Our first customer is a car plant that pushes welded doors by hand from the body shop to the assembly line. They want a guided driverless cart that carries eight doors. They need the first two running within months, then about 25 a year. Their layout will keep changing, so nothing should hold us up for long or be hard to alter. Price it as a solid middle-range tool; safety and uptime come first.

A door is 865 mm long, 1,110 mm high and 25 kg, with edges 36 mm thick and a 16 mm drain hole in the sill, 151 mm in from the upright edge. Leave at least 150 mm between doors for gloved hands. Rate the cart for 1,000 kg spread over the slots. It follows magnetic tape 25 to 50 mm wide and reads floor tags. It must run both ways, move sideways, turn on the spot and do at least 45 m/min loaded. Keep it within 2.4 by 1.1 m and 400 kg empty, so their stacker can lift it (forks 100 by 35 mm). The floor is flat concrete, sometimes dusty, with 5 mm joints; only the wheels may come within 20 mm of it.

Power is 24 V, with 780 W installed, motors plus controls. It should drive loaded for an hour between charges; the charging shoes stand beside the track, 214 mm above the floor. It must see an ankle from any side, 200 mm up or lower, and stop within 0.7 m, with category 3 stop functions. If it dies with doors aboard, two people must be able to push it away without tools. One fitter should be able to change a tyre or the batteries on site.

## Design

**What the cart has to carry and pull**

Eight doors weigh 200 kg, but the rating is 1,000 kg. I budget 310 kg for the empty cart and size the running gear for 350 kg, so the full-load case is 1,350 kg. Rolling at 2% takes 1,350 × 9.81 × 0.02 = 265 N. Accelerating at 0.15 m/s² adds 200 N.

**1. Doors stand across the cart, in single file**

- Eight doors side by side along the cart need 7 × 186 + 36 = 1,338 mm of width, over the 1,100 limit. Two rows of four fit, but the row next to the cabinets would have to slide out over them or into the other row.
- Set across the cart, a 222 mm pitch leaves 222 − 36 = 186 mm between doors.
- Each sill stands in two polyethylene locators with 38 mm notches. The upright edge stands 44 mm deep in a separator. A 12 mm pin enters the drain hole, so the door cannot slide out sideways.
- The locators sit on two 40 × 40 × 3 tubes. At 1,000 kg each slot puts 613 N on a tube. The two outer slots overhang the foot by 350 and 128 mm: 613 × 478 = 293 N m, or 62 MPa.

**2. Two steered drives on the centre line, four free casters at the corners**

- Fixed wheels steered by speed difference cannot move sideways. Four roller wheels can, but each would carry 3,300 N through a driven hub.
- Here the casters carry the load, and springs and the drives' own weight set the grip. Each drive presses on the floor with 4 × 173 N of spring plus about 35 kg of its own weight, 1,040 N in all, whatever the load.
- On a flat floor a caster carries on average about 285 kg of its 450 kg rating. Their twin crowned wheels ease swivelling.

**3. Traction**

- A 300 W motor gives 0.955 N m at 3,000 rpm. A 20:1 gearhead and 25, 35 and 35-tooth gears make 28:1. At 81% that is 21.6 N m at a 150 mm wheel: 575 N for the pair, 1,150 N peak.
- Driving off takes 465 N. Swinging all four casters round at the same time takes an estimated 865 N, within the peak.
- Speed is 3,000 / 28 × π × 0.15 = 50 m/min.
- The motor lies beside the wheel, about 6 mm from the tyre at its nearest. The gears run in a closed case on one cheek.

**4. Steering inside a 330 mm deck height**

- An 80-tooth gear is fixed under the sprung base. The steering motor rides on the turning holder, and its 18-tooth pinion walks round the gear. Stood on the base plate at 224 mm, the 128 mm motor would reach 352 mm, through the drive's own top plate at 300 mm.
- Twisting the tyre on the spot takes about 0.6 × 1,040 N × 12.5 mm = 8 N m. The 40 W motor gives 0.127 × 222 × 0.71 = 20 N m.
- Two opposed tapered bearings carry the holder. Range is ±100°, with switches there and pins about 8.5° beyond.
- The shaft has a 20 mm bore. Both leads hang down it and only twist and slide.

**5. Springing, and freeing a dead cart**

- The drive slides on four 25 mm hardened pins, 8 mm down for floor joints. When a tyre slips at 625 N, each lower ball bush takes 625 × 280 / 54 / 4 = 810 N of its static 1,670 N.
- Outside the frame, one lever per drive turns two cams that lift the wheel 20 mm. Lifting 1,370 N at 12.5 mm per radian needs 17 N m, or 65 N at the middle of the grip before friction. A one-way damper lets the wheel down slowly.
- A floating coupling takes up the misalignment between drive and welded frame.

**6. Seeing people, and stopping**

- Two 270° scanners at opposite corners see all round at 149 mm. The casters and their pads end at 130 mm, so only their four posts cross that plane. The drives and the battery tray cross it too, inside the outline; the tray's handle reaches furthest, 43 mm short of the frame's side.
- Both scanners and both stop buttons run on two channels to a safety controller. Two contactors stand in series, and a monitor for each drive watches that the wheel really slows.
- Both drives braking at 29 N m, plus rolling drag, give 0.77 m/s²: about 0.46 m from 50 m/min.

**7. Frame, batteries and wiring**

- The base is two rings of 40 × 50 × 3 tube, one on each side of the battery bay, tied by four flat tubes. Each ring has a 150 × 50 × 4 cross tube, 142 × 42 mm inside, for the stacker's forks.
- Two 12 V, 75 Ah batteries ride on full-extension slides. Their connector parts as the tray comes out, and the live half is the shrouded socket.
- An arm holds the charging strips 534 mm from the centre line, 17 mm beyond the lever grips.
- Looms run through welded guides inside the frame. Each drive has one power plug and one signal plug.

**Making 25 a year**

- Frame and fixture: S235 tube and plate, sawn or laser cut, drilled, welded and powder coated. Bolts through hollow sections get welded sleeves or grip one wall, so that tubes are not crushed.
- Cabinets, cases and guards: laser-cut, bent sheet, with inside radii of one thickness.
- Cheeks, gear cases and control boxes: milled aluminium in two set-ups, with a further one for the cheeks, which are tapped from the edge, and two for the boxes, which are tapped at both ends.
- Shafts, hubs and pins: turned, and ground where bearings run. Gears: hobbed; the small ones are case-hardened.
- Locators and separators: profiled from plate.
- Bought: motors, bearings, casters, tyres, slides, dampers, batteries, scanners and switchgear.
- No piece needs a mould or die, so a change to the cart costs new programs and at most a new jig.
- Large sheet pieces must be deburred by hand before coating.

**Assembly and service**

1. Weld and coat the base, fixture and cabinets.
2. Build each drive on the bench: holder and steering, sprung base, upper case, then the wheel set.
3. Bolt casters and drives under the base and scanners to its corners; pin on the levers.
4. Mount the cabinets and rear station; pull in the looms.
5. Fit the battery tray and fixture, zero the steering and test.

A drive comes out after four bolts, two plugs and its coupling. For a tyre, the traction motor's leads are unplugged in the control box and five bolts drop the wheel set; the steering stays as set.

**Check against the brief**

- 1,000 kg: fixture bars met at rest, with 62 MPa at the feet and about 59 MPa at the nearest screw holes, against 235 MPa yield. Their fatigue from jolts at the floor joints has to be worked out. The base, which the battery bay interrupts, is to be tested. So are the casters: on an uneven floor a diagonal pair could see 570 kg each, or 675 kg with both drives lifted, above their rating, unless the frame twists enough. The pair stands 1,523 mm apart; when both trail 70 mm along that line, one carries 1,350 × (762 + 70) / 1,523 = 737 kg, and the cabinets at one end add to it. Casters rated for at least 800 kg must replace them; the pull that swings them has to be worked out again, and so has the room under the scan plane if they stand taller than 118 mm.
- Eight doors, 150 mm hand room: met, 186 mm between the doors. Between neighbouring locators or separators it is 132 mm, so hands must hold the door clear of these blocks.
- Tape, tags, both ways, sideways, turning on the spot: provided, to be tested. On dust (grip 0.3) the tyres give only 625 N, so the PLC lets the cart only creep until its casters trail.
- 45 m/min: to be tested; geared for 50 and held to 45 so that the cart stops in time. The trip at 46 leaves the speed control only 2%, and a tyre worn by 3 mm runs 4% slower, so the fitter sets both from the measured tyre at each service and after each tyre change. On dust the stopping distance decides.
- 2.4 × 1.1 m: met, 2.18 × 1.00 m, or 1.04 m wide while the casters trail out sideways.
- 400 kg: estimated at 310 to 350 kg; to be weighed.
- Stacker forks: met for size, 142 × 42 mm openings for 100 × 35 mm forks. These must stand 482 to 566 mm apart between centres, which the buyer has still to confirm.
- 5 mm joints: 8 mm of downward travel; to be tested.
- 20 mm floor clearance: 25 mm under the motor and the guide sensors on a level floor with a new tyre, and 20 mm, with nothing to spare, where a drive wheel stands 5 mm low at a joint. A motor cheek 2 mm deeper than its gear case would come 1 mm too low there, so the two end flush at 26 mm. Missed once the tyre wears: the motor and guide sensors must sit higher by the wear allowed, the cheek and gear case by 1 mm less; that wear and the sensors' reach to the tape have to be worked out. The wear can be 3 mm at most, because the steering motor hangs at 28 mm and a joint needs 5 of the 8 mm of downward travel.
- 24 V: met. 780 W: open. 2 × 300 + 2 × 40 + 96 W of controls = 776 W, with the motors counted at their shafts, but the brake coils' 24 W make it 800 W. Unless the buyer leaves the coils out of the count, brakes and controls must take 20 W less.
- One hour: 14 A for rolling and 5 A for controls and brakes, from 75 Ah, give nearly two hours to half charge; to be tested.
- Ankle at 200 mm: height met, 149 mm. The scanners' resolution must be specified, and detection from every side tested with a leg-sized piece.
- Stop in 0.7 m: to be tested, on a clean floor and on dust. From 50 m/min I expect 0.46 m normally and 0.57 to 0.64 m after a control fault, depending on how much the gears' losses help the brakes, plus the scanner's response time. A fault on dust would take about 0.70 m from that speed before the response, so the PLC holds the cart to 45 m/min and the motion monitors trip at 46: 0.2 s at 0.77 m/s, then braking at (625 + 265) / 1,350 = 0.66 m/s², takes 0.15 + 0.45 = 0.60 m and leaves 0.10 m for the response. With rolling drag of 1% instead of 2% it takes 0.68 m, too much once the response is added, so both must be measured at full load before the cart may run at 45 m/min on dust.
- Category 3: to be validated.
- Charging shoe at 214 mm: height met, the collector's middle is at 214 mm and its charge strips 12 mm above and below. The shoes' contact spacing and distance from the tape must be asked of the buyer.
- Two people pushing: about 300 N with doors aboard while the casters swing; to be tested. At 1,000 kg it takes over 665 N, which is too much for two. That is unsolved: the new casters must swing more easily, or the buyer must say whether a tug may help.
- Tyre and battery change by one fitter: to be tested. The cart must be raised for the tyre, and each battery weighs 23 kg. Four adjustable axle stands, each good for the whole empty cart, go with the first cart, so that nobody reaches under a cart held up by forks alone. They carry the side rails under the caster beams, 400 mm above the floor. The guide sensors then hang at 187 mm, and the wheel set, 166 mm high with its dowels, comes out beneath them.
- First two within months: no tooling to wait for; delivery of the bought parts to be checked.
- Price: not costed.

The steering has no brake; with the power off, only its gearing resists turning. Whether that keeps the cart on course in a stop after a fault must be tested at full load before release; if it doesn't, the steering motors need brakes, and must be shorter to make room for them, because they already hang at 28 mm.

The model below still lacks the stronger casters and the drive parts raised for tyre wear. Both hold up its release.

design.py (build123d, millimetres) builds the pieces and their assembly, and ends with product, the parts list, where each made piece names the folder of its shop programs. Its other words: bodies: what moves as one, the first standing still; joins: how the copies of a body hold; joints: a tree, each at 0 in the pose drawn; stops: copies that meet at the end of a range; couples: gears, screws, belts and cables; followers: pushed along until they touch; rolls: how it runs on the floor; springs: their two ends; cables: drawn only; order: each copy with the way it comes from, and how far; show: about six seconds of the product at work; along: threaded on before the wire is fixed; carries: the load of its use; yearly: how many are made in a year; spec: the ratings, loads, sizes and flows of such a product; drives: what moves each axis; tools: tool points with their payload. Part 1 of 5:

FILE: design.py
"""Bi-directional guided cart with two steering drives and an eight-slot door fixture."""

import math

from build123d import *


# x runs across the cart toward the rail, y along it with the cabinets at -y, z up from the floor.
X, Y, Z = Vector(1, 0, 0), Vector(0, 1, 0), Vector(0, 0, 1)
SIDES = (-1, 1)

# ---- Base frame: two rings of tube, tied by fork pockets and straps. Tubes are (wide, high, wall).
TUBE_BEND = 2  # inside corner radius of all hollow sections
RING_TUBE, RING_Z = (40, 50, 3), 230
RING_TOP = RING_Z + RING_TUBE[1]
HALF_WIDTH, HALF_LENGTH, CORNER_CUT, BAY_HALF = 455, 890, 165, 140
RING_X, RING_Y, BAY_Y = HALF_WIDTH - RING_TUBE[0] / 2, HALF_LENGTH - RING_TUBE[0] / 2, BAY_HALF + RING_TUBE[0] / 2
CORNER_RUN = CORNER_CUT - RING_TUBE[0] / 2 * (1 - math.tan(math.radians(22.5)))
CORNER_LENGTH = CORNER_RUN * math.sqrt(2)
FORK_TUBE, FORK_LENGTH, FORK_Y = (150, 50, 4), 880, 262
BEAM_TUBE, BEAM_LENGTH, BEAM_Y = (120, 50, 3), 850, 452
BEAM_VENT_X, BEAM_VENT_D, BEAM_SIDE_VENT_D = 345, 18, 8
DECK_Z = RING_TOP + BEAM_TUBE[1]
STRAP_TUBE, STRAP_XS = (60, 30, 4), (-325, -110, 110, 325)
BEARER_TUBE, BEARER_X = (40, 20, 2.5), 143
BEARER_START = BEAM_Y + BEAM_TUBE[0] / 2
SQUARE_TUBE = (40, 40, 3)
SQUARE = SQUARE_TUBE[0]
PLUG_HEAD = 3
SLEEVE, SLEEVE_HOLE, WELD_CHAMFER = (15.875, 2.4), 16, 2  # 5/8 in tube, welded in where a bolt passes through a hollow section
SHELF, SHELF_Y, SHELF_Z = (150, 90, 6), -662, 266
TAB, TAB_YS, TAB_Z, TAB_PITCH, TAB_EYE = (90, 70, 4), (-355, -655), 200, 60, 20
LINK_Y, COLLECTOR_Y = -355, -205  # the tabs on the rail's side
COLLECTOR_X, COLLECTOR_ARM_Z = 513, 253  # an arm holds the collector out, so that its strips stand 39 beyond the levers' knobs and 17 beyond their grips
COLLECTOR, COLLECTOR_RAMP = (130, 36, 14), (25, 10)  # its block, and the ramp at each end
CHARGE_STRIP, PILOT_STRIP, STRIP_PITCH = (80, 9, 3), (50, 6, 3), 24  # the short pilot makes last and breaks first
TAB_HOLE_Z = TAB_Z + 14
GUIDE, GUIDE_RIM = (76, 56, 3), 6  # loom guides
GUIDE_WINDOW = (GUIDE[0] - 2 * GUIDE_RIM, GUIDE[1] - 2 * GUIDE_RIM, 5)  # wide, high, corner

# ---- Casters at the corners: low, with twin crowned 100 mm wheels, on the standard 140 x 110 plate, holes 105 x 80
CASTER_X, CASTER_Y, CASTER_TRAIL = 380, 660, 70  # running cabinet first and empty, 370 N m keep the far pair down against 250 in a stop
CASTER_PLATE, CASTER_HOLES, CASTER_HEIGHT = (140, 110, 6), (105, 80), 118
CASTER_D, CASTER_CORE_D, CASTER_WIDTH, CASTER_CROWN, CASTER_RIB = 100, 80, 30, 40, (3, 12)
CASTER_TRACK, CASTER_LEG, CASTER_AXLE_D, CASTER_HEAD = 48, 16, 20, (84, 11, 23)  # the swivel head: diameter, and its top and underside below the plate's face
CASTER_PAD_T, RISER_TUBE, RISER_CAP, RISER_X = 12, (50, 80, 4), (3, 5), 325  # the riser lies across under the side rail; its caps: thick, set back
CASTER_POST_X = 370  # casters and pads stay under the scan plane; only the posts cross it, and they stand inboard of the scanners' axes
CASTER_POST_Z = CASTER_HEIGHT + CASTER_PAD_T
LANE_X, GUIDE_Y = RISER_X - GUIDE[0] / 2, CASTER_Y - (RISER_TUBE[1] - RISER_TUBE[2]) / 2

# ---- Door fixture
FIXTURE_Y, FIXTURE_HALF, BAR_X, POST_X = -25, 885, 285, 500
FOOT, FOOT_BOLT_X, FOOT_BOLT_PITCH = (100, 80, 6), 235, 44
FOOT_HOLE = 13  # takes up what both weldments stray
BAR_Z = DECK_Z + FOOT[2] + SQUARE / 2
POST_TOP, TOP_TUBE, TOP_LENGTH = 952, (40, 30, 2), 1680
SLOTS, SLOT_PITCH = 8, 222
SLOT_YS = [(k - (SLOTS - 1) / 2) * SLOT_PITCH for k in range(SLOTS)]
BLOCK_WIDTH, BLOCK_T, NOTCH, NOTCH_R, NOTCH_LEAD = 90, 40, 38, 7, 10
LOCATOR_HEIGHT, LOCATOR_FLOOR, LOCATOR_PITCH = 62, 28, 64
SEPARATOR_DEPTH, SEPARATOR_FLOOR, SEPARATOR_Z = 88, 40, 966
SEPARATOR_SCREWS, SEPARATOR_TAB = (24, 62), (76, 22, 8)
LOCATING_PIN, LOCATING_SINK, LOAD_DRAIN = (12, 25), 16, (16, 30)  # a pin in each slot enters a drain hole in the door's sill
LOAD_SLOT, LOAD_T, LOAD_X = 3, 36, 31  # pushed home, the door's edge stands 44 mm deep in its separator
LOAD_OUTLINE = [(-460, 0), (330, 0), (355, 90), (405, 190), (405, 715), (120, 1025), (35, 1070), (-65, 1090), (-375, 1110), (-435, 700), (-460, 660)]
LOAD_WINDOW = [(-313, 675), (227, 642), (235, 805), (70, 985), (10, 1012), (-265, 1030), (-290, 985)]

# ---- Cabinets, built with the back on z = 0 and y up
CABINET, CABINET_T = (450, 360, 176.5), 1.5
CABINET_Y, CABINET_Z = -990, 435
FRONT_Z, FRONT_LIP = CABINET[2] + CABINET_T, 35
DOOR, DOOR_GAP = (446, 358, 18), 2
DOOR_FACE = FRONT_Z + DOOR_GAP + DOOR[2]
HINGE_X, HINGE_Y, HINGE_Z, HINGE_NOTCH, KNUCKLE = 218, 112, DOOR_FACE - 6, (14, 33), (11, 9)
HINGE_PIN, HINGE_CLIP = (5, 11.2), (3.2, 7, 0.6)  # an E-clip to DIN 6799 above each eye keeps the door on: groove, outside, thickness
CLIP_Z = KNUCKLE[1] + 0.2
DOOR_SWING = 110
LOCK_X, KEEPER, TONGUE_HUB, TONGUE_WIDTH, TONGUE_T, LOCK_SQUARE = 167, (10, 14), 12, 8, 3, 6
GASKET, GASKET_SQUEEZE, LIP_T = (8, 6), 2, 2  # the door's seal (wide, thick), and the lip that presses into it
LIP = (CABINET[0] - 2 * (FRONT_LIP - LIP_T), CABINET[1] - 2 * (FRONT_LIP - LIP_T), DOOR_FACE - CABINET_T - GASKET[1] + GASKET_SQUEEZE - FRONT_Z)
CABINET_BOLT_X, CABINET_BOLT_YS = 160, (-90, 125)
BACK_RAIL, UPRIGHT_X, UPRIGHT_TOP = (810, 50, 8), 230, 592
ARM_LENGTH = -CABINET_Y - BACK_RAIL[2] - HALF_LENGTH
GEAR_PLATE, GEAR_PLATE_Y, GEAR_PLATE_Z, GEAR_PLATE_HOLES = (354, 254, 2), 14, 12, (260, 236)
DIN_LENGTH, DIN_YS, DIN_SCREW_X = 350, (-50, 75), 162  # 35 mm top-hat rail to EN 60715
DIN_TOP = GEAR_PLATE_Z + GEAR_PLATE[2] + 7.5
GLAND_Y, POWER_GLANDS, CONTROL_GLANDS = -138, {42: 32, 85: 20, 120: 20, 163: 32}, dict.fromkeys((-155, -117, -79, -41, 42, 74, 106), 20)  # thread by x
GLAND = {20: (24, 9, 25, 13.5), 25: (30, 10, 28, 17.5), 32: (36, 11, 35, 21.5)}  # EN 62444 by thread: flats, thread length, height, bore
LINK_GLAND, ANTENNA_AT = (0, 140), (196, 20)  # (y, z) on the side walls, and (x, y) on the back
ANTENNA_STUD = 12  # only this M22 stud and its coaxial lead enter the cabinet
PANEL, PANEL_AT = (414, 174, 3), (7, 88)  # on top of the control cabinet: (x, z) of its middle
PANEL_SCREWS, PANEL_WINDOW = (388, 130), (316, 122)
PANEL_GASKET, PANEL_GAP = (5, 1.5), 1  # foam (wide, thick), squeezed to the height of four washers
RIM, RIM_T = (350, 146, 22), 2
SCREEN, SCREEN_X, SCREEN_BODY, SCREEN_SCREWS = (140, 100, 6), -74, (118, 80, 38), (130, 90)
LEGEND, LEGEND_X = (158, 110, 1.5), 80
BUTTON_HOLE, BUTTON_PITCH = 22.3, 52  # IEC 60947-5-1 mounting hole
BUTTONS = [(LEGEND_X + i * BUTTON_PITCH, j * BUTTON_PITCH / 2) for j in (1, -1) for i in (-1, 0, 1)]

# ---- Rear station, lamps and sensors
STATION, STATION_AT, STATION_ARM_PITCH = (250, 145, 85), (160, 905), 170
STATION_BUTTONS, STATION_BUTTON_Z, STATION_BOLT_Z = (96, 54, 12, -30, -92), 42, 42
LID_DEPTH, LID_SCREW_Z = 25, 72
FLASHER, FLASHER_AT, FLASHER_PITCH = (84, 46, 10), (-20, 28), 60
LED, LED_X, LED_Y, LED_PITCH = (24, 375, 38), 441, 532, 352
SCANNER, SCANNER_ALONG, SCANNER_HOOD = (102, 100, 106), 137, (94, 80, 52)
SCAN_Z, SCAN_DROP = 149, 116  # the scan plane above the floor, and under the hanging scanner's top
SCANNER_TOP = SCAN_Z + SCAN_DROP
SCANNER_HOLES, SCANNER_PLUG_Y = (72, (-15, -70)), -60  # from its top
GUARD, GUARD_T, GUARD_SIDE, GUARD_TOP = (122, 175, 118), 4, 48, 275
HUB_BOX, HUB_BOX_PITCH, HUB_PORTS = (150, 30, 20), 136, (-50, -30, -10, 10, 30, 50)  # sensor distributors
PORT, PORT_PLUG = (12, 8), (14.5, 28, 22, 25)  # M12 socket to IEC 61076-2-101; its angled plug: diameter, height, the lead's height, reach
READER, READER_Y, READER_Z, READER_PITCH = (80, 80, 35), -245, 40, 56
READER_SPACER, READER_PLATE_T = (80, 40, 30), 6
SOUNDER_X, SOUNDER_PITCH = 47, 60

# ---- Batteries
BATTERY, BATTERY_XS, TERMINAL = (260, 168, 208), (-225, 40), (100, 55, 6)
CRADLE_X, CRADLE_Z, CRADLE_T, CRADLE_TOP = (-367, 236), 37, 3, 268
SLIDE, SLIDE_Z, SLIDE_SCREWS, SLIDE_STOP = (550, 19, 76), 86, (30, 130, 450, 520), (20, 12, 6)  # full-extension slides; their stops: from the end, off the middle, size
SLIDE_SECTIONS = {"outer": [(0, 38), (17, 38), (17, 31), (14, 31), (14, 34), (6, 34)],  # half of each member; the balls are left out
                  "middle": [(6.1, 33.9), (13.9, 33.9), (13.9, 30.9), (17, 30.9), (17, 21), (15, 21), (15, 24), (9, 24)],
                  "inner": [(9.1, 23.9), (14.9, 23.9), (14.9, 20.9), (19, 20.9)]}
TRAY_T, TRAY_SIDE, TRAY_GAP = 2, 70, 3
TRAY_X, TRAY_HALF, TRAY_Z = (CRADLE_X[0], CRADLE_X[0] + SLIDE[0]), BAY_HALF - CRADLE_T - SLIDE[1], CRADLE_Z + CRADLE_T + TRAY_GAP
TRAY_FRONT, PULL_PITCH, PULL_Z = (356, 160, 3), 100, 150
TRAY_LUG, TRAY_BOLT_X, TRAY_BOLT_Z = (50, 30, 8), 35, 180
TRAY_BACK, STAND = (90, 183, 4), (110, 100, 4)  # they carry the two halves of the battery connector
CONNECTOR, CONNECTOR_PITCH, CONNECTOR_Z, POLE_Y, POLE = (90, 40, 24), 76, 110, 22, (8, 14)  # it parts as the tray comes out
FUSE, FUSE_PITCH, FUSE_Z = (64, 26, 20), 50, 190
CLAMP, CLAMP_ROD_Y = (40, 216, 5), 93
BATTERY_FRAME, BATTERY_PLAY = (538, 204, 4), 1  # on the tray's floor, with a window round each battery's foot
BATTERY_TOP = TRAY_Z + TRAY_T + BATTERY[2]

# ---- Drive unit, built about its steering axis with the floor at z = 0 and y toward the cart's end
DRIVE_Y = 650
WHEEL_D, WHEEL_WIDTH, WHEEL_HUB_D, WHEEL_BOSS_D = 150, 50, 120, 32
WHEEL_SPACER_D = 31  # the hub's boss, at the abutment diameter of a sealed 6205; the keyway runs right out through its wall
TYRE_FLANGE, TYRE_CIRCLE = (96, 3), 108  # bore and thickness of the flange that the tyre is bolted on by
WHEEL_HOLES = (6, 76, 22)  # count, circle, size
AXLE_Z, AXLE_D, AXLE_END_D = WHEEL_D / 2, 25, 20
WHEEL_BEARING, IDLER_BEARING = (25, 52, 15, 33.6), (15, 35, 11, 21.4)  # 6205 and 6202: bore, outside, width, inner ring
CHEEK_X, CHEEK_T, CHEEK_EYE = 30, 20, 44
CHEEK_OUT = CHEEK_X + CHEEK_T
CHEEK_HALF, CHEEK_EAR, CHEEK_SCREW_Y, CHEEK_DOWEL_Y, CHEEK_FAR_SCREW_Y = 95, 26, 85, 25, 148  # the bolts stand outside the fixed gear
DOWEL_SLOT = (8, 6.02)  # each cheek has one dowel in a reamed hole and one in a slot, which takes up what their distance strays
MODULE, BACKLASH = 2, 0.1
WHEEL_TEETH, IDLER_TEETH, MOTOR_TEETH, FIXED_TEETH, STEER_TEETH = 35, 35, 25, 80, 18
IDLER_Y = MODULE * (WHEEL_TEETH + IDLER_TEETH) / 2
MOTOR_Y = IDLER_Y + MODULE * (IDLER_TEETH + MOTOR_TEETH) / 2
STEER_X = MODULE * (FIXED_TEETH + STEER_TEETH) / 2
GEAR_FACE, GEAR_OUT = 15, 68  # face width, and how far out the three gears end
WHEEL_GEAR_LENGTH, MOTOR_GEAR_LENGTH = GEAR_OUT - CHEEK_X - WHEEL_BEARING[2], 20
WASHER_T, END_WASHER, IDLER_WASHER = 4, (8.5, 25), (6.6, 20)  # thick enough to bridge a bore
IDLER_SPIGOT = (12, 4)
CASE_R, CASE_WALL, CASE_DEPTH, CASE_FLOOR = 49, 10, 30, 3
CASE_SCREWS = [(y, s * (CASE_R - CASE_WALL / 2)) for y in (0, MOTOR_Y) for s in SIDES]
MOTOR_SQUARE, MOTOR_CIRCLE, MOTOR_PILOT, MOTOR_SHAFT, MOTOR_SINK = 90, 104, 40, 18, 8.5  # 90 mm gearhead flange
MOTOR_D, MOTOR_TERMINALS = 100, 12  # the motor's can, and how far its terminal block stands out
STEER_SQUARE, STEER_CIRCLE, STEER_PILOT, STEER_SHAFT = 60, 70, 24, 12  # 60 mm gearhead flange
KEYS = {25: (8, 7, 4), 20: (6, 6, 3.5), 18: (6, 6, 3.5), 12: (4, 4, 2.5)}  # DIN 6885 by shaft: wide, high, depth in the shaft
WHEEL_KEY, GEAR_KEY, GEAR_KEY_IN = 40, 16, 9.5  # key lengths, and the middle of a gear's key from its outer face
HOLDER_Z, HOLDER_T, HOLDER_END = 156, 10, 190
HOLDER_TOP = HOLDER_Z + HOLDER_T
HOLDER_OUTLINE = [(-99, -HOLDER_END), (99, -HOLDER_END), (99, -100), (80, -90), (80, -46), (134, -36), (134, 36), (56, 70), (56, HOLDER_END), (-56, HOLDER_END), (-56, 70), (-78, 30), (-78, -90), (-99, -100)]
CABLE_SLOT, SHAFT_BORE, SHAFT_FLARE, SHAFT_NOTCH, CABLE_GRIP_Y = (20, 130), 20, 12, 1.5, -74
LEADS, LEAD_Z = {"supply": (9, 4.6), "bus": (8, -4.6)}, HOLDER_T / 2  # (diameter, x) down the shaft, and their height in the slot
COVER, COVER_SCREWS = (58, 132, 1.5), (40, 112)  # shuts the slot over the tyre
SHAFT_SPIGOT, SHAFT_FLANGE, SHAFT_CIRCLE, SEAL = (50, 3), (80, 10), 64, (40, 55, 7)
TAPER_BEARING, TAPER_CUP, TAPER_ZS = (30, 55, 17), 13, (186, 228)  # 32006: the back faces of both cones
SHAFT_TOP, SHAFT_RELIEF, SHAFT_PITCH = 238.5, (27.6, 223, 227), 1.5  # its end makes a greased gap seal with the cap
SHAFT_STEP = 204  # the upper cone slides above this, so that the nut can set it
HUB_D, HUB_FLANGE_D, HUB_CIRCLE, HUB_ZS, HUB_NECK = 80, 124, 104, (178, 239), 49
CAP_T, CAP_CIRCLE = 3, 68
FIXED_Z, FIXED_FACE, STEER_FACE = 180, 20, 22
STEER_RANGE, STOP_R, STOP_ANGLE, LIMIT_ANGLE = 100, 62, 116, 12  # the switches trip at the range's ends, and the pins meet 8 degrees on
LIMIT_LENGTH, LIMIT_Z, STOP_Z = 22, 167, 168
BASE, BASE_Z, BASE_EAR = (250, 252, 12), 212, (169, 36)
BASE_WINDOWS = [(90, 40, 0, -92), (90, 40, 0, 92), (40, 70, -92, 15), (40, 70, 92, 15)]  # length, width and middle
BASE_TOP = BASE_Z + BASE[2]
LOWER_CASE, LOWER_T, LOWER_NOTCH = (312, 256, 38), 2, (64, 5)
UPPER_CASE, UPPER_T = (324, 268, 50), 3
MOUNT, MOUNT_BOLT_Y, MOUNT_EYE = (320, 268, 10), 105, 32
MOUNT_Z = DECK_Z - BEARER_TUBE[1] - MOUNT[2]
ROOF_Z = MOUNT_Z - UPPER_T
PIN_PITCH, PIN_D, PIN_SPIGOT = (190, 192), 25, (16, 9)
BUSH_D, BUSH_FLANGE, BUSH_ZS, BUSH_LIP, BUSH_BOND = 41, (52, 3), (204, 301), 2, 0.04  # bonded into the base plate with this play, so that its bore stays 35 H7
# KH2540, two on each pin. When the tyre slips, at 625 N, the lower one takes 625 x 280 / 54 / 4 = 810 N of its static 1,670; they drag with 70 N in all
BALL_BUSH, BALL_BUSH_PITCH = (25, 35, 40), 54
DROP, RISE = 8, 22  # suspension travel
CUP_D, CUP_BORE, CUP_FLANGE, CUP_T, CUP_GRIP = 50, 43, (54, 3), 10, 0.06  # each pin hangs in a cup, which lets its bushes rise through the mounting plate
CUP_Z, PIN_Z = ROOF_Z - CUP_FLANGE[1], BUSH_ZS[1] + RISE
SPRING_WIRE, SPRING_D, SPRING_COILS, SPRING_FREE = 4, 52, 6, 109  # 3.9 N/mm, 173 N each; with its own weight the wheel presses on the floor with 1,040 N
SPRING_Z = BASE_TOP + LOWER_T + BUSH_FLANGE[1]
CAM_Y, CAM_Z, CAM_X, CAM_T, CAM_SWING = -51, 264, 170.5, 8, 120
CAM_TRACK = [(0, 54), (10, 46), (59, 35.3), (108, 24.6), (CAM_SWING, 25.4)]  # (swing, the roller's radius): free drop, even lift, pocket past dead centre
CAM_NOSE, CAM_INNER_R, CAM_RIM, CAM_REACH, ROLLER_D = 12, 23.5, 12, 67, 16
CAM_SHAFT_D, CAM_FLATS, CAM_BLOCK, CAM_BLOCK_PITCH, ROOF_SCREW_X = 16, 12, (56, 26, 8), 38, 143
FOLLOWER_Z, FOLLOWER_STUD = BASE_Z + BASE[2] / 2, (8, 16)  # a CF6's stud is plain 6 h7 for the first half of its length
# Each cam shaft is worked from the rail's side, outside the frame and the doors: 1,370 N on 12.5 mm a radian take 75 N at the grip
LEVER_Y, LEVER_X, LEVER, LEVER_BEND, LEVER_GRIP = DRIVE_Y + CAM_Y, 505, 320, 32, (24, 115, 15.5)
# The coupling floats on both shaft ends, with a slot for each pin: it takes up 4 mm of offset and 3 mm end for end between the drive and the welded rail
COUPLING, COUPLING_X, COUPLING_PIN_IN, COUPLING_LAP = (25, 4, 156), 188, 14, 26  # tube: diameter, wall, length
COUPLING_SLOTS = {COUPLING_PIN_IN: (7.5, 6.3), COUPLING[2] - COUPLING_PIN_IN: (14, 6.3)}  # the short one keeps it on the cam shaft and lets it tilt 3 degrees
CAM_SHAFT_END, LEVER_START = COUPLING_X + COUPLING_LAP, COUPLING_X + COUPLING[2] - COUPLING_LAP
LEVER_PIN, DAMPER_PIN_X = (6, 24), 383
CAM_PIN_XS = (CAM_X + CAM_T + 0.2 + LEVER_PIN[0] / 2, COUPLING_X + COUPLING_PIN_IN)  # one keeps the cam on, one drives in the coupling
HANDLE_PIN_XS = (COUPLING_X + COUPLING[2] - COUPLING_PIN_IN, DAMPER_PIN_X)
DAMPER, DAMPER_HUB, DAMPER_PITCH, DAMPER_EAR = (56, 22), (25, 40), 72, 5
LEVER_PLATE, LEVER_PLATE_T, LEVER_BUSH = [(-20, -70), (20, -70), (52, -20), (52, 30), (-20, 30)], 6, (20, 26, 1.5)  # the bush goes through the plate and both walls of the rail
INDEX_ARM, INDEX_R, SWITCH_R = (56, 28, 8), 40, 58  # the arm hangs down while the wheel runs, over a hole for its bolt and a switch
BOLT_HOLE, BOLT_GAP, BOLT_STROKE = 6.5, 2, 6
INDEX_X = HALF_WIDTH + LEVER_PLATE_T + BOLT_GAP
BOX, BOX_POCKET, BOX_ROOF, BOX_Y, BOX_GAP = (180, 94, 75), (156, 82, 10), 4, -148, 15  # it hangs on spacers, open side down
BOX_Z, BOX_SCREWS, BOX_LID_T, BOX_LID_SCREWS, BOX_SEAL = HOLDER_Z - BOX_GAP - BOX[2], (168, 64), 3, (168, 82), (4, 1.5, 1)  # seal: wide, thick, its rebate
# The box's glands: side, height, and each lead's (diameter, x, y) in the insert
BOX_GLANDS = {"motor": (1, 53, {"traction": (7, 0, -5), "brake": (4, -6.2, -1), "wheel encoder": (4, -2.8, 5), "steering": (4, 6.2, -1), "steering encoder": (4, 2.8, 5)}),
              "sensor": (-1, 53, {"guide 1": (5, -5.5, -2), "guide 2": (5, 5.5, -2), "limit 1": (3, -2.5, 3.5), "limit 2": (3, 2.5, 3.5)}),
              "supply": (-1, 19, {name: (d, x, 0) for name, (d, x) in LEADS.items()})}
BOARD, BOARD_DROP = (148, 74, 1.6), 10  # it hangs under the roof, so that its plugs face the lid
HEAT_PAD, HEAT_PAD_AT, HEAT_GAP = (14, 41, 1.5), (12, -15), 1  # squeezed between both bridges and a boss in the box's roof
BOX_BOSS = BOARD_DROP - BOX_ROOF - HEAT_GAP
BOARD_POSTS = [(x, s * 33) for x in (-70, 0, 70) for s in SIDES]
BOARD_PLUGS = {"supply": (7, 12), "bus": (-11.5, 11.5), "traction": (38, 0), "brake": (38, 15), "wheel encoder": (38, 27), "steering": (38, -15), "steering encoder": (38, -28),
               "guide 1": (-38, -22), "limit 1": (-38, -7), "limit 2": (-38, 7), "guide 2": (-38, 22)}  # where each lead meets its socket
BRACKET_T, BRACKET_BEND, BRACKET_TOP, BRACKET_FOOT, BRACKET_SCREWS = 5, 7.5, (90, 44), (140, 36), (44, 168)
BRACKET_OUT = HOLDER_END + BRACKET_BEND + BRACKET_T
SENSOR, SENSOR_Z, SENSOR_PITCH = (165, 25, 35), 25, 110
SOCKET_Y, SOCKET, POWER_SOCKET, BUS_SOCKET = -115, (26, 18), (44, 48), (-26, 84)  # the drive's two plugs: (x, length)
GRIP, BALL_GRIP = 0.02, 0.014  # interference of a bush or bearing, and of a ball bearing's turning outer ring (N7)
AXLE_GRIP, SEAT_PLAY, END_PLAY = 0.008, 0.02, 0.3  # the wheel bearings: tight on the axle (k5), free to slide in the cheeks (H7)
PLAY, LINE_PLAY, PIN_PLAY = 0.05, 0.2, 0.01  # taken off a shaft in one plain bore, off shafts whose bores must line up, and off a pin in ball bushes (h6)

# ---- Fasteners by thread: coarse pitch, clearance hole, cap head, button head, hexagon, nut height
PITCH = {3: 0.5, 4: 0.7, 5: 0.8, 6: 1, 8: 1.25, 10: 1.5, 12: 1.75}
CLEAR = {3: 3.4, 4: 4.5, 5: 5.5, 6: 6.6, 8: 9, 10: 11}
CAP_HEAD = {3: (5.5, 2.5), 4: (7, 3), 5: (8.5, 4), 6: (10, 5), 8: (13, 6), 10: (16, 8)}
BUTTON_HEAD = {3: (5.7, 2), 4: (7.6, 2.5), 5: (9.5, 3), 6: (10.5, 4), 8: (14, 5), 10: (17.5, 6)}
HEXAGON = {6: (10, 4, 5.2), 8: (13, 5.3, 6.8), 10: (16, 6.4, 8.4)}
ACCESS = {5: 11, 6: 13, 8: 15}  # lets a head through the near wall of a tube
CLINCH = {4: (5.4, 7.9, 2), 5: (6.4, 8.7, 2)}
STANDOFF = {3: 4.2, 5: 7.1}
SINK = 2.24  # a countersunk head is this many diameters across
EDGE_BREAK = 0.3  # on the cut edges that the operator handles: panel plate, panel rim and tray front


# ======================================================================== Features


def grid(dx, dy):
    """Four points, dx by dy apart."""
    return [(i * dx / 2, j * dy / 2) for i in SIDES for j in SIDES]


def polar(r, angle):
    return r * math.cos(math.radians(angle)), r * math.sin(math.radians(angle))


def circle_of(count, d, start=0):
    """Points evenly round a bolt circle."""
    return [polar(d / 2, start + 360 * k / count) for k in range(count)]


def block(xs, ys, zs, mode=Mode.ADD):
    """A box between limits; one number stands for that size about the middle."""
    spans = [sorted(s) if isinstance(s, tuple) else (-s / 2, s / 2) for s in (xs, ys, zs)]
    with Locations(tuple((a + b) / 2 for a, b in spans)):
        Box(*(b - a for a, b in spans), mode=mode)


def boss(d, spots, way, length, mode=Mode.ADD):
    """A cylinder from each spot along way."""
    with Locations(*[Plane(tuple(Vector(s)), z_dir=way) for s in spots]):
        Cylinder(d / 2, length, align=(Align.CENTER, Align.CENTER, Align.MIN), mode=mode)


def holes(d, spots, way, depth, sink=0, point=False):
    """Holes from each spot along way, with a countersink of that size, or ending in the drill's point."""
    boss(d, spots, way, depth, Mode.SUBTRACT)
    cones = [(0, sink / 2, d / 2, (sink - d) / 2)] * bool(sink) + [(depth, d / 2, 0, 0.3 * d)] * point
    for down, r0, r1, high in cones:
        with Locations(*[Plane(tuple(Vector(s) + way * down), z_dir=way) for s in spots]):
            Cone(r0, r1, high, align=(Align.CENTER, Align.CENTER, Align.MIN), mode=Mode.SUBTRACT)


def tap_drill(d):
    return round(d - PITCH[d] + 0.01, 1)


def tapped(d, spots, way, depth):
    """Blind threads, drilled three pitches deeper."""
    holes(tap_drill(d), spots, way, depth + 3 * PITCH[d], point=True)
    holes(d, spots, way, depth)


def turned(profile):
    """Revolves a profile of (radius, z) about z."""
    with BuildSketch(Plane.XZ) as section:
        Polygon(*profile, align=None)
    revolve(section.sketch, Axis.Z)


def plate(length, width, thick, corner=0, at=(0, 0, 0), mode=Mode.ADD):
    """A flat rectangle with rounded corners, standing on at."""
    with BuildSketch(Plane(at)) as outline:
        RectangleRounded(length, width, corner) if corner else Rectangle(length, width)
    extrude(outline.sketch, thick, mode=mode)


def hexagon(flats, z, high, mode=Mode.ADD):
    with BuildSketch(Plane.XY.offset(z)) as outline:
        RegularPolygon(flats / 2, 6, major_radius=False)
    extrude(outline.sketch, high, mode=mode)


def tube(section, length, start=0, end=0):
    """A hollow section along x from 0, with its ends mitred about z by these angles."""
    wide, high, wall = section
    with BuildSketch(Plane.YZ.offset(-wide)) as outline:
        RectangleRounded(wide, high, wall + TUBE_BEND)
        RectangleRounded(wide - 2 * wall, high - 2 * wall, TUBE_BEND, mode=Mode.SUBTRACT)
    extrude(outline.sketch, length + 2 * wide)
    split(bisect_by=Plane((0, 0, 0), z_dir=(*polar(1, -start), 0)), keep=Keep.TOP)
    split(bisect_by=Plane((length, 0, 0), z_dir=(*polar(1, end), 0)), keep=Keep.BOTTOM)


def one_wall(screw, spots, way, across, wall, sleeved=False):
    """Screw holes in the wall of a tube at each spot; the wall across from it lets the head through, or takes a sleeve that is welded in and dressed flush."""
    d, sink = (SLEEVE_HOLE, SLEEVE_HOLE + 2 * WELD_CHAMFER) if sleeved else (ACCESS[screw], 0)
    holes(CLEAR[screw], spots, way, wall)
    holes(d, [Vector(s) + way * across for s in spots], -way, wall, sink)


def folded(plane, path, thick, width, radius=None):
    """Sheet bent at right angles, width wide about the plane. The metal lies to the left of the path; the inside radius is one thickness unless given."""
    radius = radius or thick
    points = [Vector(p) for p in path]
    left = [Z.cross((b - a).normalized()) for a, b in zip(points, points[1:])]
    other = [p + n * thick for p, n in zip(points, [left[0], *(a + b for a, b in zip(left, left[1:])), left[-1]])]
    with BuildSketch(plane) as section:
        Polygon(*[(p.X, p.Y) for p in points + other[::-1]], align=None)
        for k in range(1, len(points) - 1):
            outside, inside = (points[k], other[k]) if left[k - 1].cross(left[k]).Z > 0 else (other[k], points[k])
            for corner, r in ((outside, radius + thick), (inside, radius)):
                fillet(section.vertices().sort_by_distance(corner)[0], r)
    extrude(section.sketch, width / 2, both=True)


def tray(size, thick, seam=0.2):
    """A pan on z = 0 with four walls, relieved at the corners; the walls meet edge to edge."""
    length, width, depth = size
    bend = 2 * thick
    for plane, a, b in ((Plane.XZ, length, width), (Plane.YZ, width, length)):
        folded(plane, [(-a / 2, depth), (-a / 2, 0), (a / 2, 0), (a / 2, depth)], thick, b - 2 * bend)
    for s in SIDES:
        block((s * length / 2, s * (length / 2 - thick)), width - 2 * (thick + seam), (bend, depth))
        block(length - 2 * (thick + seam), (s * width / 2, s * (width / 2 - thick)), (bend, depth))


def tooth_flank(teeth):
    """Points (radius, half angle) from root to tip of a 20 degree involute tooth as a hob leaves it."""
    pitch, pressure, tip_r, deep = MODULE * teeth / 2, math.radians(20), 0.38 * MODULE, 1.25 * MODULE
    base, half = pitch * math.cos(pressure), (math.pi * MODULE / 2 - BACKLASH) / 2
    sunk = deep - tip_r
    aside = half + sunk * math.tan(pressure) + tip_r / math.cos(pressure)
    flank = []
    for slope in (math.pi / 2, math.radians(45), pressure):
        run = sunk / math.tan(slope)
        u, v = run + tip_r * math.cos(slope), pitch - sunk - tip_r * math.sin(slope)
        flank.append((math.hypot(u, v), (aside + run) / pitch - math.atan2(u, v)))
    for k in range(1, 5):
        r = flank[2][0] + (pitch + MODULE - flank[2][0]) * k / 4
        roll = math.acos(base / r)
        flank.append((r, half / pitch + math.tan(pressure) - pressure - math.tan(roll) + roll))
    return flank


def toothed(teeth, z, face):
    """A spur gear's rim about z, with a tooth on +x."""
    flank = tooth_flank(teeth)
    up, down, after = ([polar(r, turn + s * math.degrees(a)) for r, a in flank] for turn, s in ((0, -1), (0, 1), (360 / teeth, -1)))
    tooth = [Edge.make_three_point_arc(*side[i:i + 3]) for side in (up, down) for i in (0, 2, 4)] + [Edge.make_line(up[-1], down[-1]), Edge.make_line(down[0], after[0])]
    outline = Face(Wire([edge.rotate(Axis.Z, 360 * k / teeth) for k in range(teeth) for edge in tooth]))
    extrude(Pos(0, 0, z) * outline, face, dir=Z)


def keyway_top(d):
    """How far from the axis a hub's keyway reaches."""
    return d / 2 + KEYS[d][1] - KEYS[d][2] + 0.3


def keyed_bore(d, z0, z1):
    """A bore with a keyway on +x and a lead-in at both ends."""
    holes(d, [(0, 0, z0)], Z, z1 - z0, sink=d + 1)
    holes(d, [(0, 0, z1)], -Z, 1, sink=d + 1)
    block((0, keyway_top(d)), KEYS[d][0], (z0, z1), Mode.SUBTRACT)


def key_seat(d, z, length):
    """A round-ended keyseat on +x of a shaft along z."""
    with BuildSketch(Plane((d / 2 - KEYS[d][2], 0, z), x_dir=Z, z_dir=X)) as seat:
        SlotOverall(length, KEYS[d][0])
    extrude(seat.sketch, KEYS[d][1], mode=Mode.SUBTRACT)


# ======================================================================== Base frame


def make_right_rail():
    with BuildPart() as p:
        tube(RING_TUBE, RING_Y - CORNER_RUN - BAY_Y, 45, 22.5)
        one_wall(5, [(LED_Y - BAY_Y + s * LED_PITCH / 2, RING_X - LED_X, RING_TUBE[1] / 2) for s in SIDES], -Z, *RING_TUBE[1:])
    return p.part


def make_left_rail():
    with BuildPart() as p:
        add(make_right_rail())
        mirror(about=Plane.XY, mode=Mode.REPLACE)
    return p.part


def make_right_lever_rail():  # the lift lever passes through it, and its damper is screwed to the inner wall
    along, inner, up = LEVER_Y - BAY_Y, RING_TUBE[0] / 2, CAM_Z - RING_Z - RING_TUBE[1] / 2
    with BuildPart() as p:
        add(make_right_rail())
        holes(LEVER_BUSH[0], [(along, inner, up)], -Y, RING_TUBE[0])
        holes(5, [(along + s * DAMPER_PITCH / 2, inner, up) for s in SIDES], -Y, RING_TUBE[2])
    return p.part


def make_left_lever_rail():
    with BuildPart() as p:
        add(make_right_lever_rail())
        mirror(about=Plane.XY, mode=Mode.REPLACE)
    return p.part


def make_corner_rail():
    with BuildPart() as p:
        tube(RING_TUBE, CORNER_LENGTH, 22.5, 22.5)
    return p.part


def make_scanner_rail():
    high = SCANNER_TOP + SCANNER_HOLES[1][0] - RING_Z - RING_TUBE[1] / 2
    with BuildPart() as p:
        tube(RING_TUBE, CORNER_LENGTH, 22.5, 22.5)
        one_wall(6, [(SCANNER_ALONG + s * SCANNER_HOLES[0] / 2, -RING_TUBE[0] / 2, high) for s in SIDES], Y, RING_TUBE[0], RING_TUBE[2])
    return p.part


def make_end_member():
    half = RING_X - CORNER_RUN
    with BuildPart() as p:
        tube(RING_TUBE, 2 * half, 22.5, 22.5)
        holes(3, [(half + s * HUB_BOX_PITCH / 2, RING_TUBE[0] / 2, 0) for s in SIDES], -Y, RING_TUBE[2])  # M3 for the distributor
    return p.part


def make_bay_member():
    with BuildPart() as p:
        tube(RING_TUBE, 2 * RING_X, 45, 45)
    return p.part


def make_fork_pocket():
    with BuildPart() as p:
        tube(FORK_TUBE, FORK_LENGTH)
    return p.part


def make_caster_beam():
    half, top = BEAM_LENGTH / 2, BEAM_TUBE[1] / 2
    with BuildPart() as p:
        tube(BEAM_TUBE, BEAM_LENGTH)
        holes(BEAM_VENT_D, [(half + s * BEAM_VENT_X, 0, top) for s in SIDES], -Z, BEAM_TUBE[2])
        holes(BEAM_SIDE_VENT_D, [(half + s * BEAM_VENT_X, -BEAM_TUBE[0] / 2, 0) for s in SIDES], Y, BEAM_TUBE[0])
        one_wall(10, [(half + x, y, top) for x, y in grid(2 * FOOT_BOLT_X, FOOT_BOLT_PITCH)], -Z, *BEAM_TUBE[1:], sleeved=True)
    return p.part


def make_strap():
    with BuildPart() as p:
        tube(STRAP_TUBE, 2 * FORK_Y - FORK_TUBE[0])
    return p.part


def make_caster_riser():
    with BuildPart() as p:
        tube(RISER_TUBE, HALF_WIDTH - RISER_X)
    return p.part


def make_riser_cap():
    high, wide, wall = RISER_TUBE
    with BuildPart() as p:
        plate(wide - 2 * wall, high - 2 * wall, RISER_CAP[0], TUBE_BEND)
    return p.part


def make_caster_post():
    with BuildPart() as p:
        tube(RISER_TUBE, RING_Z - RISER_TUBE[0] - CASTER_POST_Z)
    return p.part


def make_caster_pad():
    with BuildPart() as p:
        plate(*CASTER_PLATE[:2], CASTER_PAD_T, 8)
        holes(10, grid(*CASTER_HOLES), Z, CASTER_PAD_T)
    return p.part


def make_drive_bearer():  # each pair is bolted to a dummy mounting plate while it is welded in
    with BuildPart() as p:
        tube(BEARER_TUBE, HALF_LENGTH - BEARER_START)
        one_wall(10, [(DRIVE_Y - BEARER_START + s * MOUNT_BOLT_Y, 0, BEARER_TUBE[1] / 2) for s in SIDES], -Z, *BEARER_TUBE[1:], sleeved=True)
    return p.part


def sleeve(section):
    """Along x, from a hollow section's underside to the inside of its top wall."""
    boss(SLEEVE[0], [(0, 0)], X, section[1] - section[2])
    holes(SLEEVE[0] - 2 * SLEEVE[1], [(0, 0)], X, section[1])


def make_beam_sleeve():
    with BuildPart() as p:
        sleeve(BEAM_TUBE)
    return p.part


def make_bearer_sleeve():
    with BuildPart() as p:
        sleeve(BEARER_TUBE)
    return p.part


def make_bearer_leg():
    with BuildPart() as p:
        tube(SQUARE_TUBE, DECK_Z - BEARER_TUBE[1] - RING_TOP)
    return p.part


def make_cabinet_arm():
    with BuildPart() as p:
        tube(RING_TUBE, ARM_LENGTH)
    return p.part


def make_station_arm():
    with BuildPart() as p:
        tube(RING_TUBE, ARM_LENGTH)
        one_wall(8, [(STATION_AT[1] + STATION_BOLT_Z - HALF_LENGTH, 0, RING_TUBE[1] / 2)], -Z, *RING_TUBE[1:])
    return p.part


def make_upright():
    with BuildPart() as p:
        tube(SQUARE_TUBE, UPRIGHT_TOP - RING_TOP)
    return p.part


def make_back_rail():
    with BuildPart() as p:
        block((0, BACK_RAIL[0]), *BACK_RAIL[1:])
        holes(8, [(BACK_RAIL[0] / 2 + a + b, 0, BACK_RAIL[2] / 2) for a, b in grid(CABINET[0], 2 * CABINET_BOLT_X)], -Z, BACK_RAIL[2])
    return p.part


def make_shelf():
    with BuildPart() as p:
        plate(*SHELF, 2)
        holes(4, [(SOUNDER_X, s * SOUNDER_PITCH / 2) for s in SIDES], Z, SHELF[2])  # M4 for the sounder
    return p.part


def make_side_tab():
    high = TAB_HOLE_Z - TAB_Z
    with BuildPart() as p:
        plate(*TAB, 5, (0, TAB[1] / 2, 0))
        holes(CLEAR[5], [(s * TAB_PITCH / 2, high) for s in SIDES], Z, TAB[2])
        holes(TAB_EYE, [(0, high)], Z, TAB[2])
    return p.part


def make_collector_arm():
    with BuildPart() as p:
        tube(STRAP_TUBE, COLLECTOR_X - HALF_WIDTH)
    return p.part


def make_loom_guide():
    with BuildPart() as p:
        plate(*GUIDE, 1.5)
        plate(*GUIDE_WINDOW[:2], GUIDE[2], GUIDE_WINDOW[2], mode=Mode.SUBTRACT)
    return p.part


def make_battery_cradle():
    high, front = CRADLE_TOP - CRADLE_Z, (CRADLE_X[0] - CRADLE_X[1]) / 2
    with BuildPart() as p:
        folded(Plane.YZ, [(-BAY_HALF, high), (-BAY_HALF, 0), (BAY_HALF, 0), (BAY_HALF, high)], CRADLE_T, CRADLE_X[1] - CRADLE_X[0])
        holes(CLEAR[5], [(front + x, -BAY_HALF, SLIDE_Z - CRADLE_Z) for x in SLIDE_SCREWS], Y, 2 * BAY_HALF)
        holes(BOLT_HOLE, [(front + TRAY_BOLT_X, BAY_HALF, TRAY_BOLT_Z - CRADLE_Z)], -Y, CRADLE_T)
    return p.part


def make_socket_stand():
    high = CONNECTOR_Z - CRADLE_Z - CRADLE_T
    with BuildPart() as p:
        plate(*STAND, 2, (0, STAND[1] / 2, 0))
        holes(4, [(s * CONNECTOR_PITCH / 2, high) for s in SIDES], Z, STAND[2])
        holes(26, [(0, high)], Z, STAND[2])
    return p.part


def make_reader_plate():
    reach = -READER_Y - BAY_HALF
    with BuildPart() as p:
        plate(READER_SPACER[0], reach + READER_SPACER[1] / 2, READER_PLATE_T, 2, (0, (reach - READER_SPACER[1] / 2) / 2, 0))
        holes(5, [(s * READER_PITCH / 2, 0) for s in SIDES], Z, READER_PLATE_T)
    return p.part


def make_reader_spacer():  # keeps the antenna clear of steel
    with BuildPart() as p:
        block((0, READER_SPACER[0]), *READER_SPACER[1:])
        holes(CLEAR[5], [((READER_SPACER[0] + s * READER_PITCH) / 2, 0, READER_SPACER[2] / 2) for s in SIDES], -Z, READER_SPACER[2])
    return p.part


def make_scanner_guard():
    """Back on z = 0, y up from the scanner's top. The cheeks end above the scan plane and leave all 270 degrees free."""
    wide, high, reach = GUARD
    top, bend = GUARD_TOP - SCANNER_TOP, 2 * GUARD_T
    low = top - high
    with BuildPart() as p:
        folded(Plane.XZ.offset((SCANNER[1] - top) / 2), [(-wide / 2, GUARD_SIDE), (-wide / 2, 0), (wide / 2, 0), (wide / 2, GUARD_SIDE)], GUARD_T, top + SCANNER[1])
        folded(Plane.YZ, [(low, reach), (low, 0), (top, 0)], GUARD_T, wide - 2 * bend)
        chamfer(p.edges().filter_by(Axis.Y).group_by(Axis.Z)[-1], 12)
        holes(CLEAR[6], [(s * SCANNER_HOLES[0] / 2, y) for s in SIDES for y in SCANNER_HOLES[1]], Z, GUARD_T)
        holes(20, [(0, SCANNER_PLUG_Y)], Z, GUARD_T)
    return p.part


# ======================================================================== Battery tray


def make_battery_tray():
    with BuildPart() as p:
        folded(Plane.YZ, [(-TRAY_HALF, TRAY_SIDE), (-TRAY_HALF, 0), (TRAY_HALF, 0), (TRAY_HALF, TRAY_SIDE)], TRAY_T, SLIDE[0])
        holes(CLEAR[5], [(x - SLIDE[0] / 2, -TRAY_HALF, SLIDE_Z - TRAY_Z) for x in SLIDE_SCREWS], Y, 2 * TRAY_HALF)
    return p.part


def make_tray_back():
    floor, side = TRAY_Z + TRAY_T, TRAY_SIDE - TRAY_T
    with BuildPart() as p:
        plate(2 * (TRAY_HALF - TRAY_T), side, TRAY_BACK[2], TRAY_T + 1, (0, side / 2, 0))
        plate(*TRAY_BACK, 8, (0, TRAY_BACK[1] / 2, 0))
        holes(4, [point for s in SIDES for point in ((s * CONNECTOR_PITCH / 2, CONNECTOR_Z - floor), (POLE_Y, FUSE_Z + s * FUSE_PITCH / 2 - floor))], Z, TRAY_BACK[2])
    return p.part


def make_tray_lug():
    with BuildPart() as p:
        plate(*TRAY_LUG, 2, (TRAY_LUG[0] / 2 - TRAY_BOLT_X, 0, 0))
        holes(12, [(0, 0)], Z, TRAY_LUG[2])  # M12 x 1.5 for the bolt that keeps the tray in
    return p.part


def make_tray_front():
    with BuildPart() as p:
        plate(*TRAY_FRONT, 8, (0, TRAY_FRONT[1] / 2, 0))
        holes(CLEAR[6], [(s * PULL_PITCH / 2, PULL_Z - TRAY_Z) for s in SIDES], Z, TRAY_FRONT[2])
    return p.part


def make_battery_frame():
    xs = [x - sum(BATTERY_XS) / 2 for x in BATTERY_XS]
    with BuildPart() as p:
        plate(*BATTERY_FRAME, 8)
        for x in xs:
            plate(BATTERY[0] + BATTERY_PLAY, BATTERY[1] + BATTERY_PLAY, BATTERY_FRAME[2], 8, (x, 0, 0), Mode.SUBTRACT)
        holes(7, [(x, s * CLAMP_ROD_Y) for x in xs for s in SIDES], Z, BATTERY_FRAME[2])
    return p.part


def make_battery_clamp():
    with BuildPart() as p:
        plate(*CLAMP, 5)
        holes(CLEAR[6], [(0, s * CLAMP_ROD_Y) for s in SIDES], Z, CLAMP[2])
    return p.part


# ======================================================================== Door fixture


def make_fixture_bar():
    half = FIXTURE_HALF - SQUARE / 2
    with BuildPart() as p:
        tube(SQUARE_TUBE, 2 * half)
        one_wall(6, [(half + y + s * LOCATOR_PITCH / 2, 0, SQUARE / 2) for y in SLOT_YS for s in SIDES], -Z, *SQUARE_TUBE[1:])
    return p.part


def make_cross_bar():
    with BuildPart() as p:
        tube(SQUARE_TUBE, POST_X + BAR_X + SQUARE / 2, 0, 45)
    return p.part


def make_post():
    with BuildPart() as p:
        tube(SQUARE_TUBE, POST_TOP - BAR_Z, 45, 0)
    return p.part


def make_rail():
    with BuildPart() as p:
        tube(SQUARE_TUBE, 2 * FIXTURE_HALF - SQUARE)
    return p.part


def make_top_bar():
    with BuildPart() as p:
        tube(TOP_TUBE, TOP_LENGTH)
    return p.part


def make_fixture_foot():
    with BuildPart() as p:
        plate(*FOOT, 6, (FOOT[0] / 2 - 20, 0, 0))
        holes(FOOT_HOLE, [(0, s * FOOT_BOLT_PITCH / 2) for s in SIDES], Z, FOOT[2])
    return p.part


def make_separator_tab():
    length, wide, thick = SEPARATOR_TAB
    with BuildPart() as p:
        block(wide, (0, length - wide / 2), (0, thick))
        boss(wide, [(0, length - wide / 2)], Z, thick)
        holes(CLEAR[6], [(0, y) for y in SEPARATOR_SCREWS], Z, thick)
    return p.part


def notched_block(height, floor):
    """A cushion block standing on y = 0, with a flared notch for the door's edge."""
    half = [(BLOCK_WIDTH / 2, 0), (BLOCK_WIDTH / 2, height), (NOTCH / 2 + NOTCH_LEAD, height), (NOTCH / 2, height - 1.5 * NOTCH_LEAD), (NOTCH / 2, floor)]
    with BuildSketch(Plane.XY.offset(-BLOCK_T / 2)) as outline:
        Polygon(*half, *[(-x, y) for x, y in half[::-1]], align=None)
        fillet(outline.vertices().filter_by(lambda v: abs(v.Y - floor) < 0.01), NOTCH_R)
        fillet(outline.vertices().filter_by(lambda v: v.Y > floor + NOTCH_R + 1), 4)
    extrude(outline.sketch, BLOCK_T)

def make_locator():
    with BuildPart() as p:
        notched_block(LOCATOR_HEIGHT, LOCATOR_FLOOR)
        tapped(6, [(s * LOCATOR_PITCH / 2, 0, 0) for s in SIDES], Y, 18)
        holes(LOCATING_PIN[0], [(0, 0, 0)], Y, LOCATOR_FLOOR, sink=LOCATING_SINK)
    return p.part


def make_locating_pin():  # its head is shut in between the locator and the bar
    r, head, top = LOCATING_PIN[0] / 2 - PLAY, LOCATING_SINK / 2 - 0.4, LOCATOR_FLOOR + LOCATING_PIN[1]
    with BuildPart() as p:
        turned([(0, 0), (head, 0), (head, 0.3), (r, 0.3 + head - r), (r, top - 8), (2.5, top), (0, top)])
    return p.part


def make_separator():
    with BuildPart() as p:
        notched_block(SEPARATOR_DEPTH, SEPARATOR_FLOOR)
        tapped(6, [(-BLOCK_WIDTH / 2, y, 0) for y in SEPARATOR_SCREWS], X, 20)
    return p.part


# ======================================================================== Cabinets and rear station


def cabinet_shell(glands, inner):
    """The pan that both cabinets share; inner is the side that meets the other cabinet."""
    tray(CABINET, CABINET_T)
    holes(CLEAR[8], [(s * CABINET_BOLT_X, y) for s in SIDES for y in CABINET_BOLT_YS], Z, CABINET_T)
    holes(STANDOFF[5], [(x, GEAR_PLATE_Y + y) for x, y in grid(*GEAR_PLATE_HOLES)], Z, CABINET_T)
    for x, size in glands.items():
        holes(size + 0.5, [(x, GLAND_Y)], Z, CABINET_T)
    holes(20.5, [(inner * CABINET[0] / 2, *LINK_GLAND)], X * -inner, CABINET_T)


def make_power_cabinet():
    with BuildPart() as p:
        cabinet_shell(POWER_GLANDS, 1)
    return p.part


def make_control_cabinet():
    top, (x, z) = CABINET[1] / 2, PANEL_AT
    with BuildPart() as p:
        cabinet_shell(CONTROL_GLANDS, -1)
        block((x - PANEL_WINDOW[0] / 2, x + PANEL_WINDOW[0] / 2), (top - CABINET_T, top), (z - PANEL_WINDOW[1] / 2, z + PANEL_WINDOW[1] / 2), Mode.SUBTRACT)
        holes(CLINCH[4][0], [(x + a, top, z + b) for a, b in grid(*PANEL_SCREWS)], -Y, CABINET_T)
        holes(BUTTON_HOLE, [ANTENNA_AT], Z, CABINET_T)
    return p.part


def make_cabinet_front():
    """The flange that carries the hinges and the seal's lip, with the lock's keeper on +x."""
    edge = CABINET[0] / 2 - FRONT_LIP
    with BuildPart() as p:
        plate(*CABINET[:2], CABINET_T, 2)
        plate(2 * edge, CABINET[1] - 2 * FRONT_LIP, CABINET_T, 5, mode=Mode.SUBTRACT)
        block((edge - KEEPER[0], edge), KEEPER[1], (0, CABINET_T))
    return p.part


def make_cabinet_door():
    """Face on z = 0, hinges on +x."""
    with BuildPart() as p:
        tray(DOOR, CABINET_T)
        for s in SIDES:
            block((DOOR[0] / 2 - HINGE_NOTCH[0], DOOR[0] / 2), (s * HINGE_Y - HINGE_NOTCH[1] / 2, s * HINGE_Y + HINGE_NOTCH[1] / 2), (0, DOOR[2]), Mode.SUBTRACT)
        holes(BUTTON_HOLE, [(-LOCK_X, 0)], Z, CABINET_T)
    return p.part


def make_gear_plate():
    with BuildPart() as p:
        plate(*GEAR_PLATE, 4)
        holes(CLEAR[5], grid(*GEAR_PLATE_HOLES), Z, GEAR_PLATE[2])
        holes(CLINCH[4][0], [(s * DIN_SCREW_X, y - GEAR_PLATE_Y) for s in SIDES for y in DIN_YS], Z, GEAR_PLATE[2])
    return p.part


def make_panel_plate():
    with BuildPart() as p:
        plate(*PANEL, 6)
        plate(SCREEN_BODY[0] + 1, SCREEN_BODY[1] + 1, PANEL[2], at=(SCREEN_X, 0, 0), mode=Mode.SUBTRACT)
        holes(CLEAR[3], [(SCREEN_X + x, y) for x, y in grid(*SCREEN_SCREWS)], Z, PANEL[2])
        holes(BUTTON_HOLE, BUTTONS, Z, PANEL[2])
        holes(CLEAR[4], grid(*PANEL_SCREWS), Z, PANEL[2])
    return p.part


def half_frame(size, thick):
    """One long and one short side of a frame of strip on edge."""
    a, b = size[0] / 2, size[1] / 2
    folded(Plane.XY, [(-a, -b), (a, -b), (a, b - thick)], thick, size[2])


def make_seal_lip():
    with BuildPart() as p:
        half_frame(LIP, LIP_T)
    return p.part


def make_panel_rim():
    """Half of the guard round the screen and buttons."""
    with BuildPart() as p:
        half_frame(RIM, RIM_T)
    return p.part


def make_legend_plate():
    with BuildPart() as p:
        plate(*LEGEND, 3)
        holes(BUTTON_HOLE, [(x - LEGEND_X, y) for x, y in BUTTONS], Z, LEGEND[2])
    return p.part
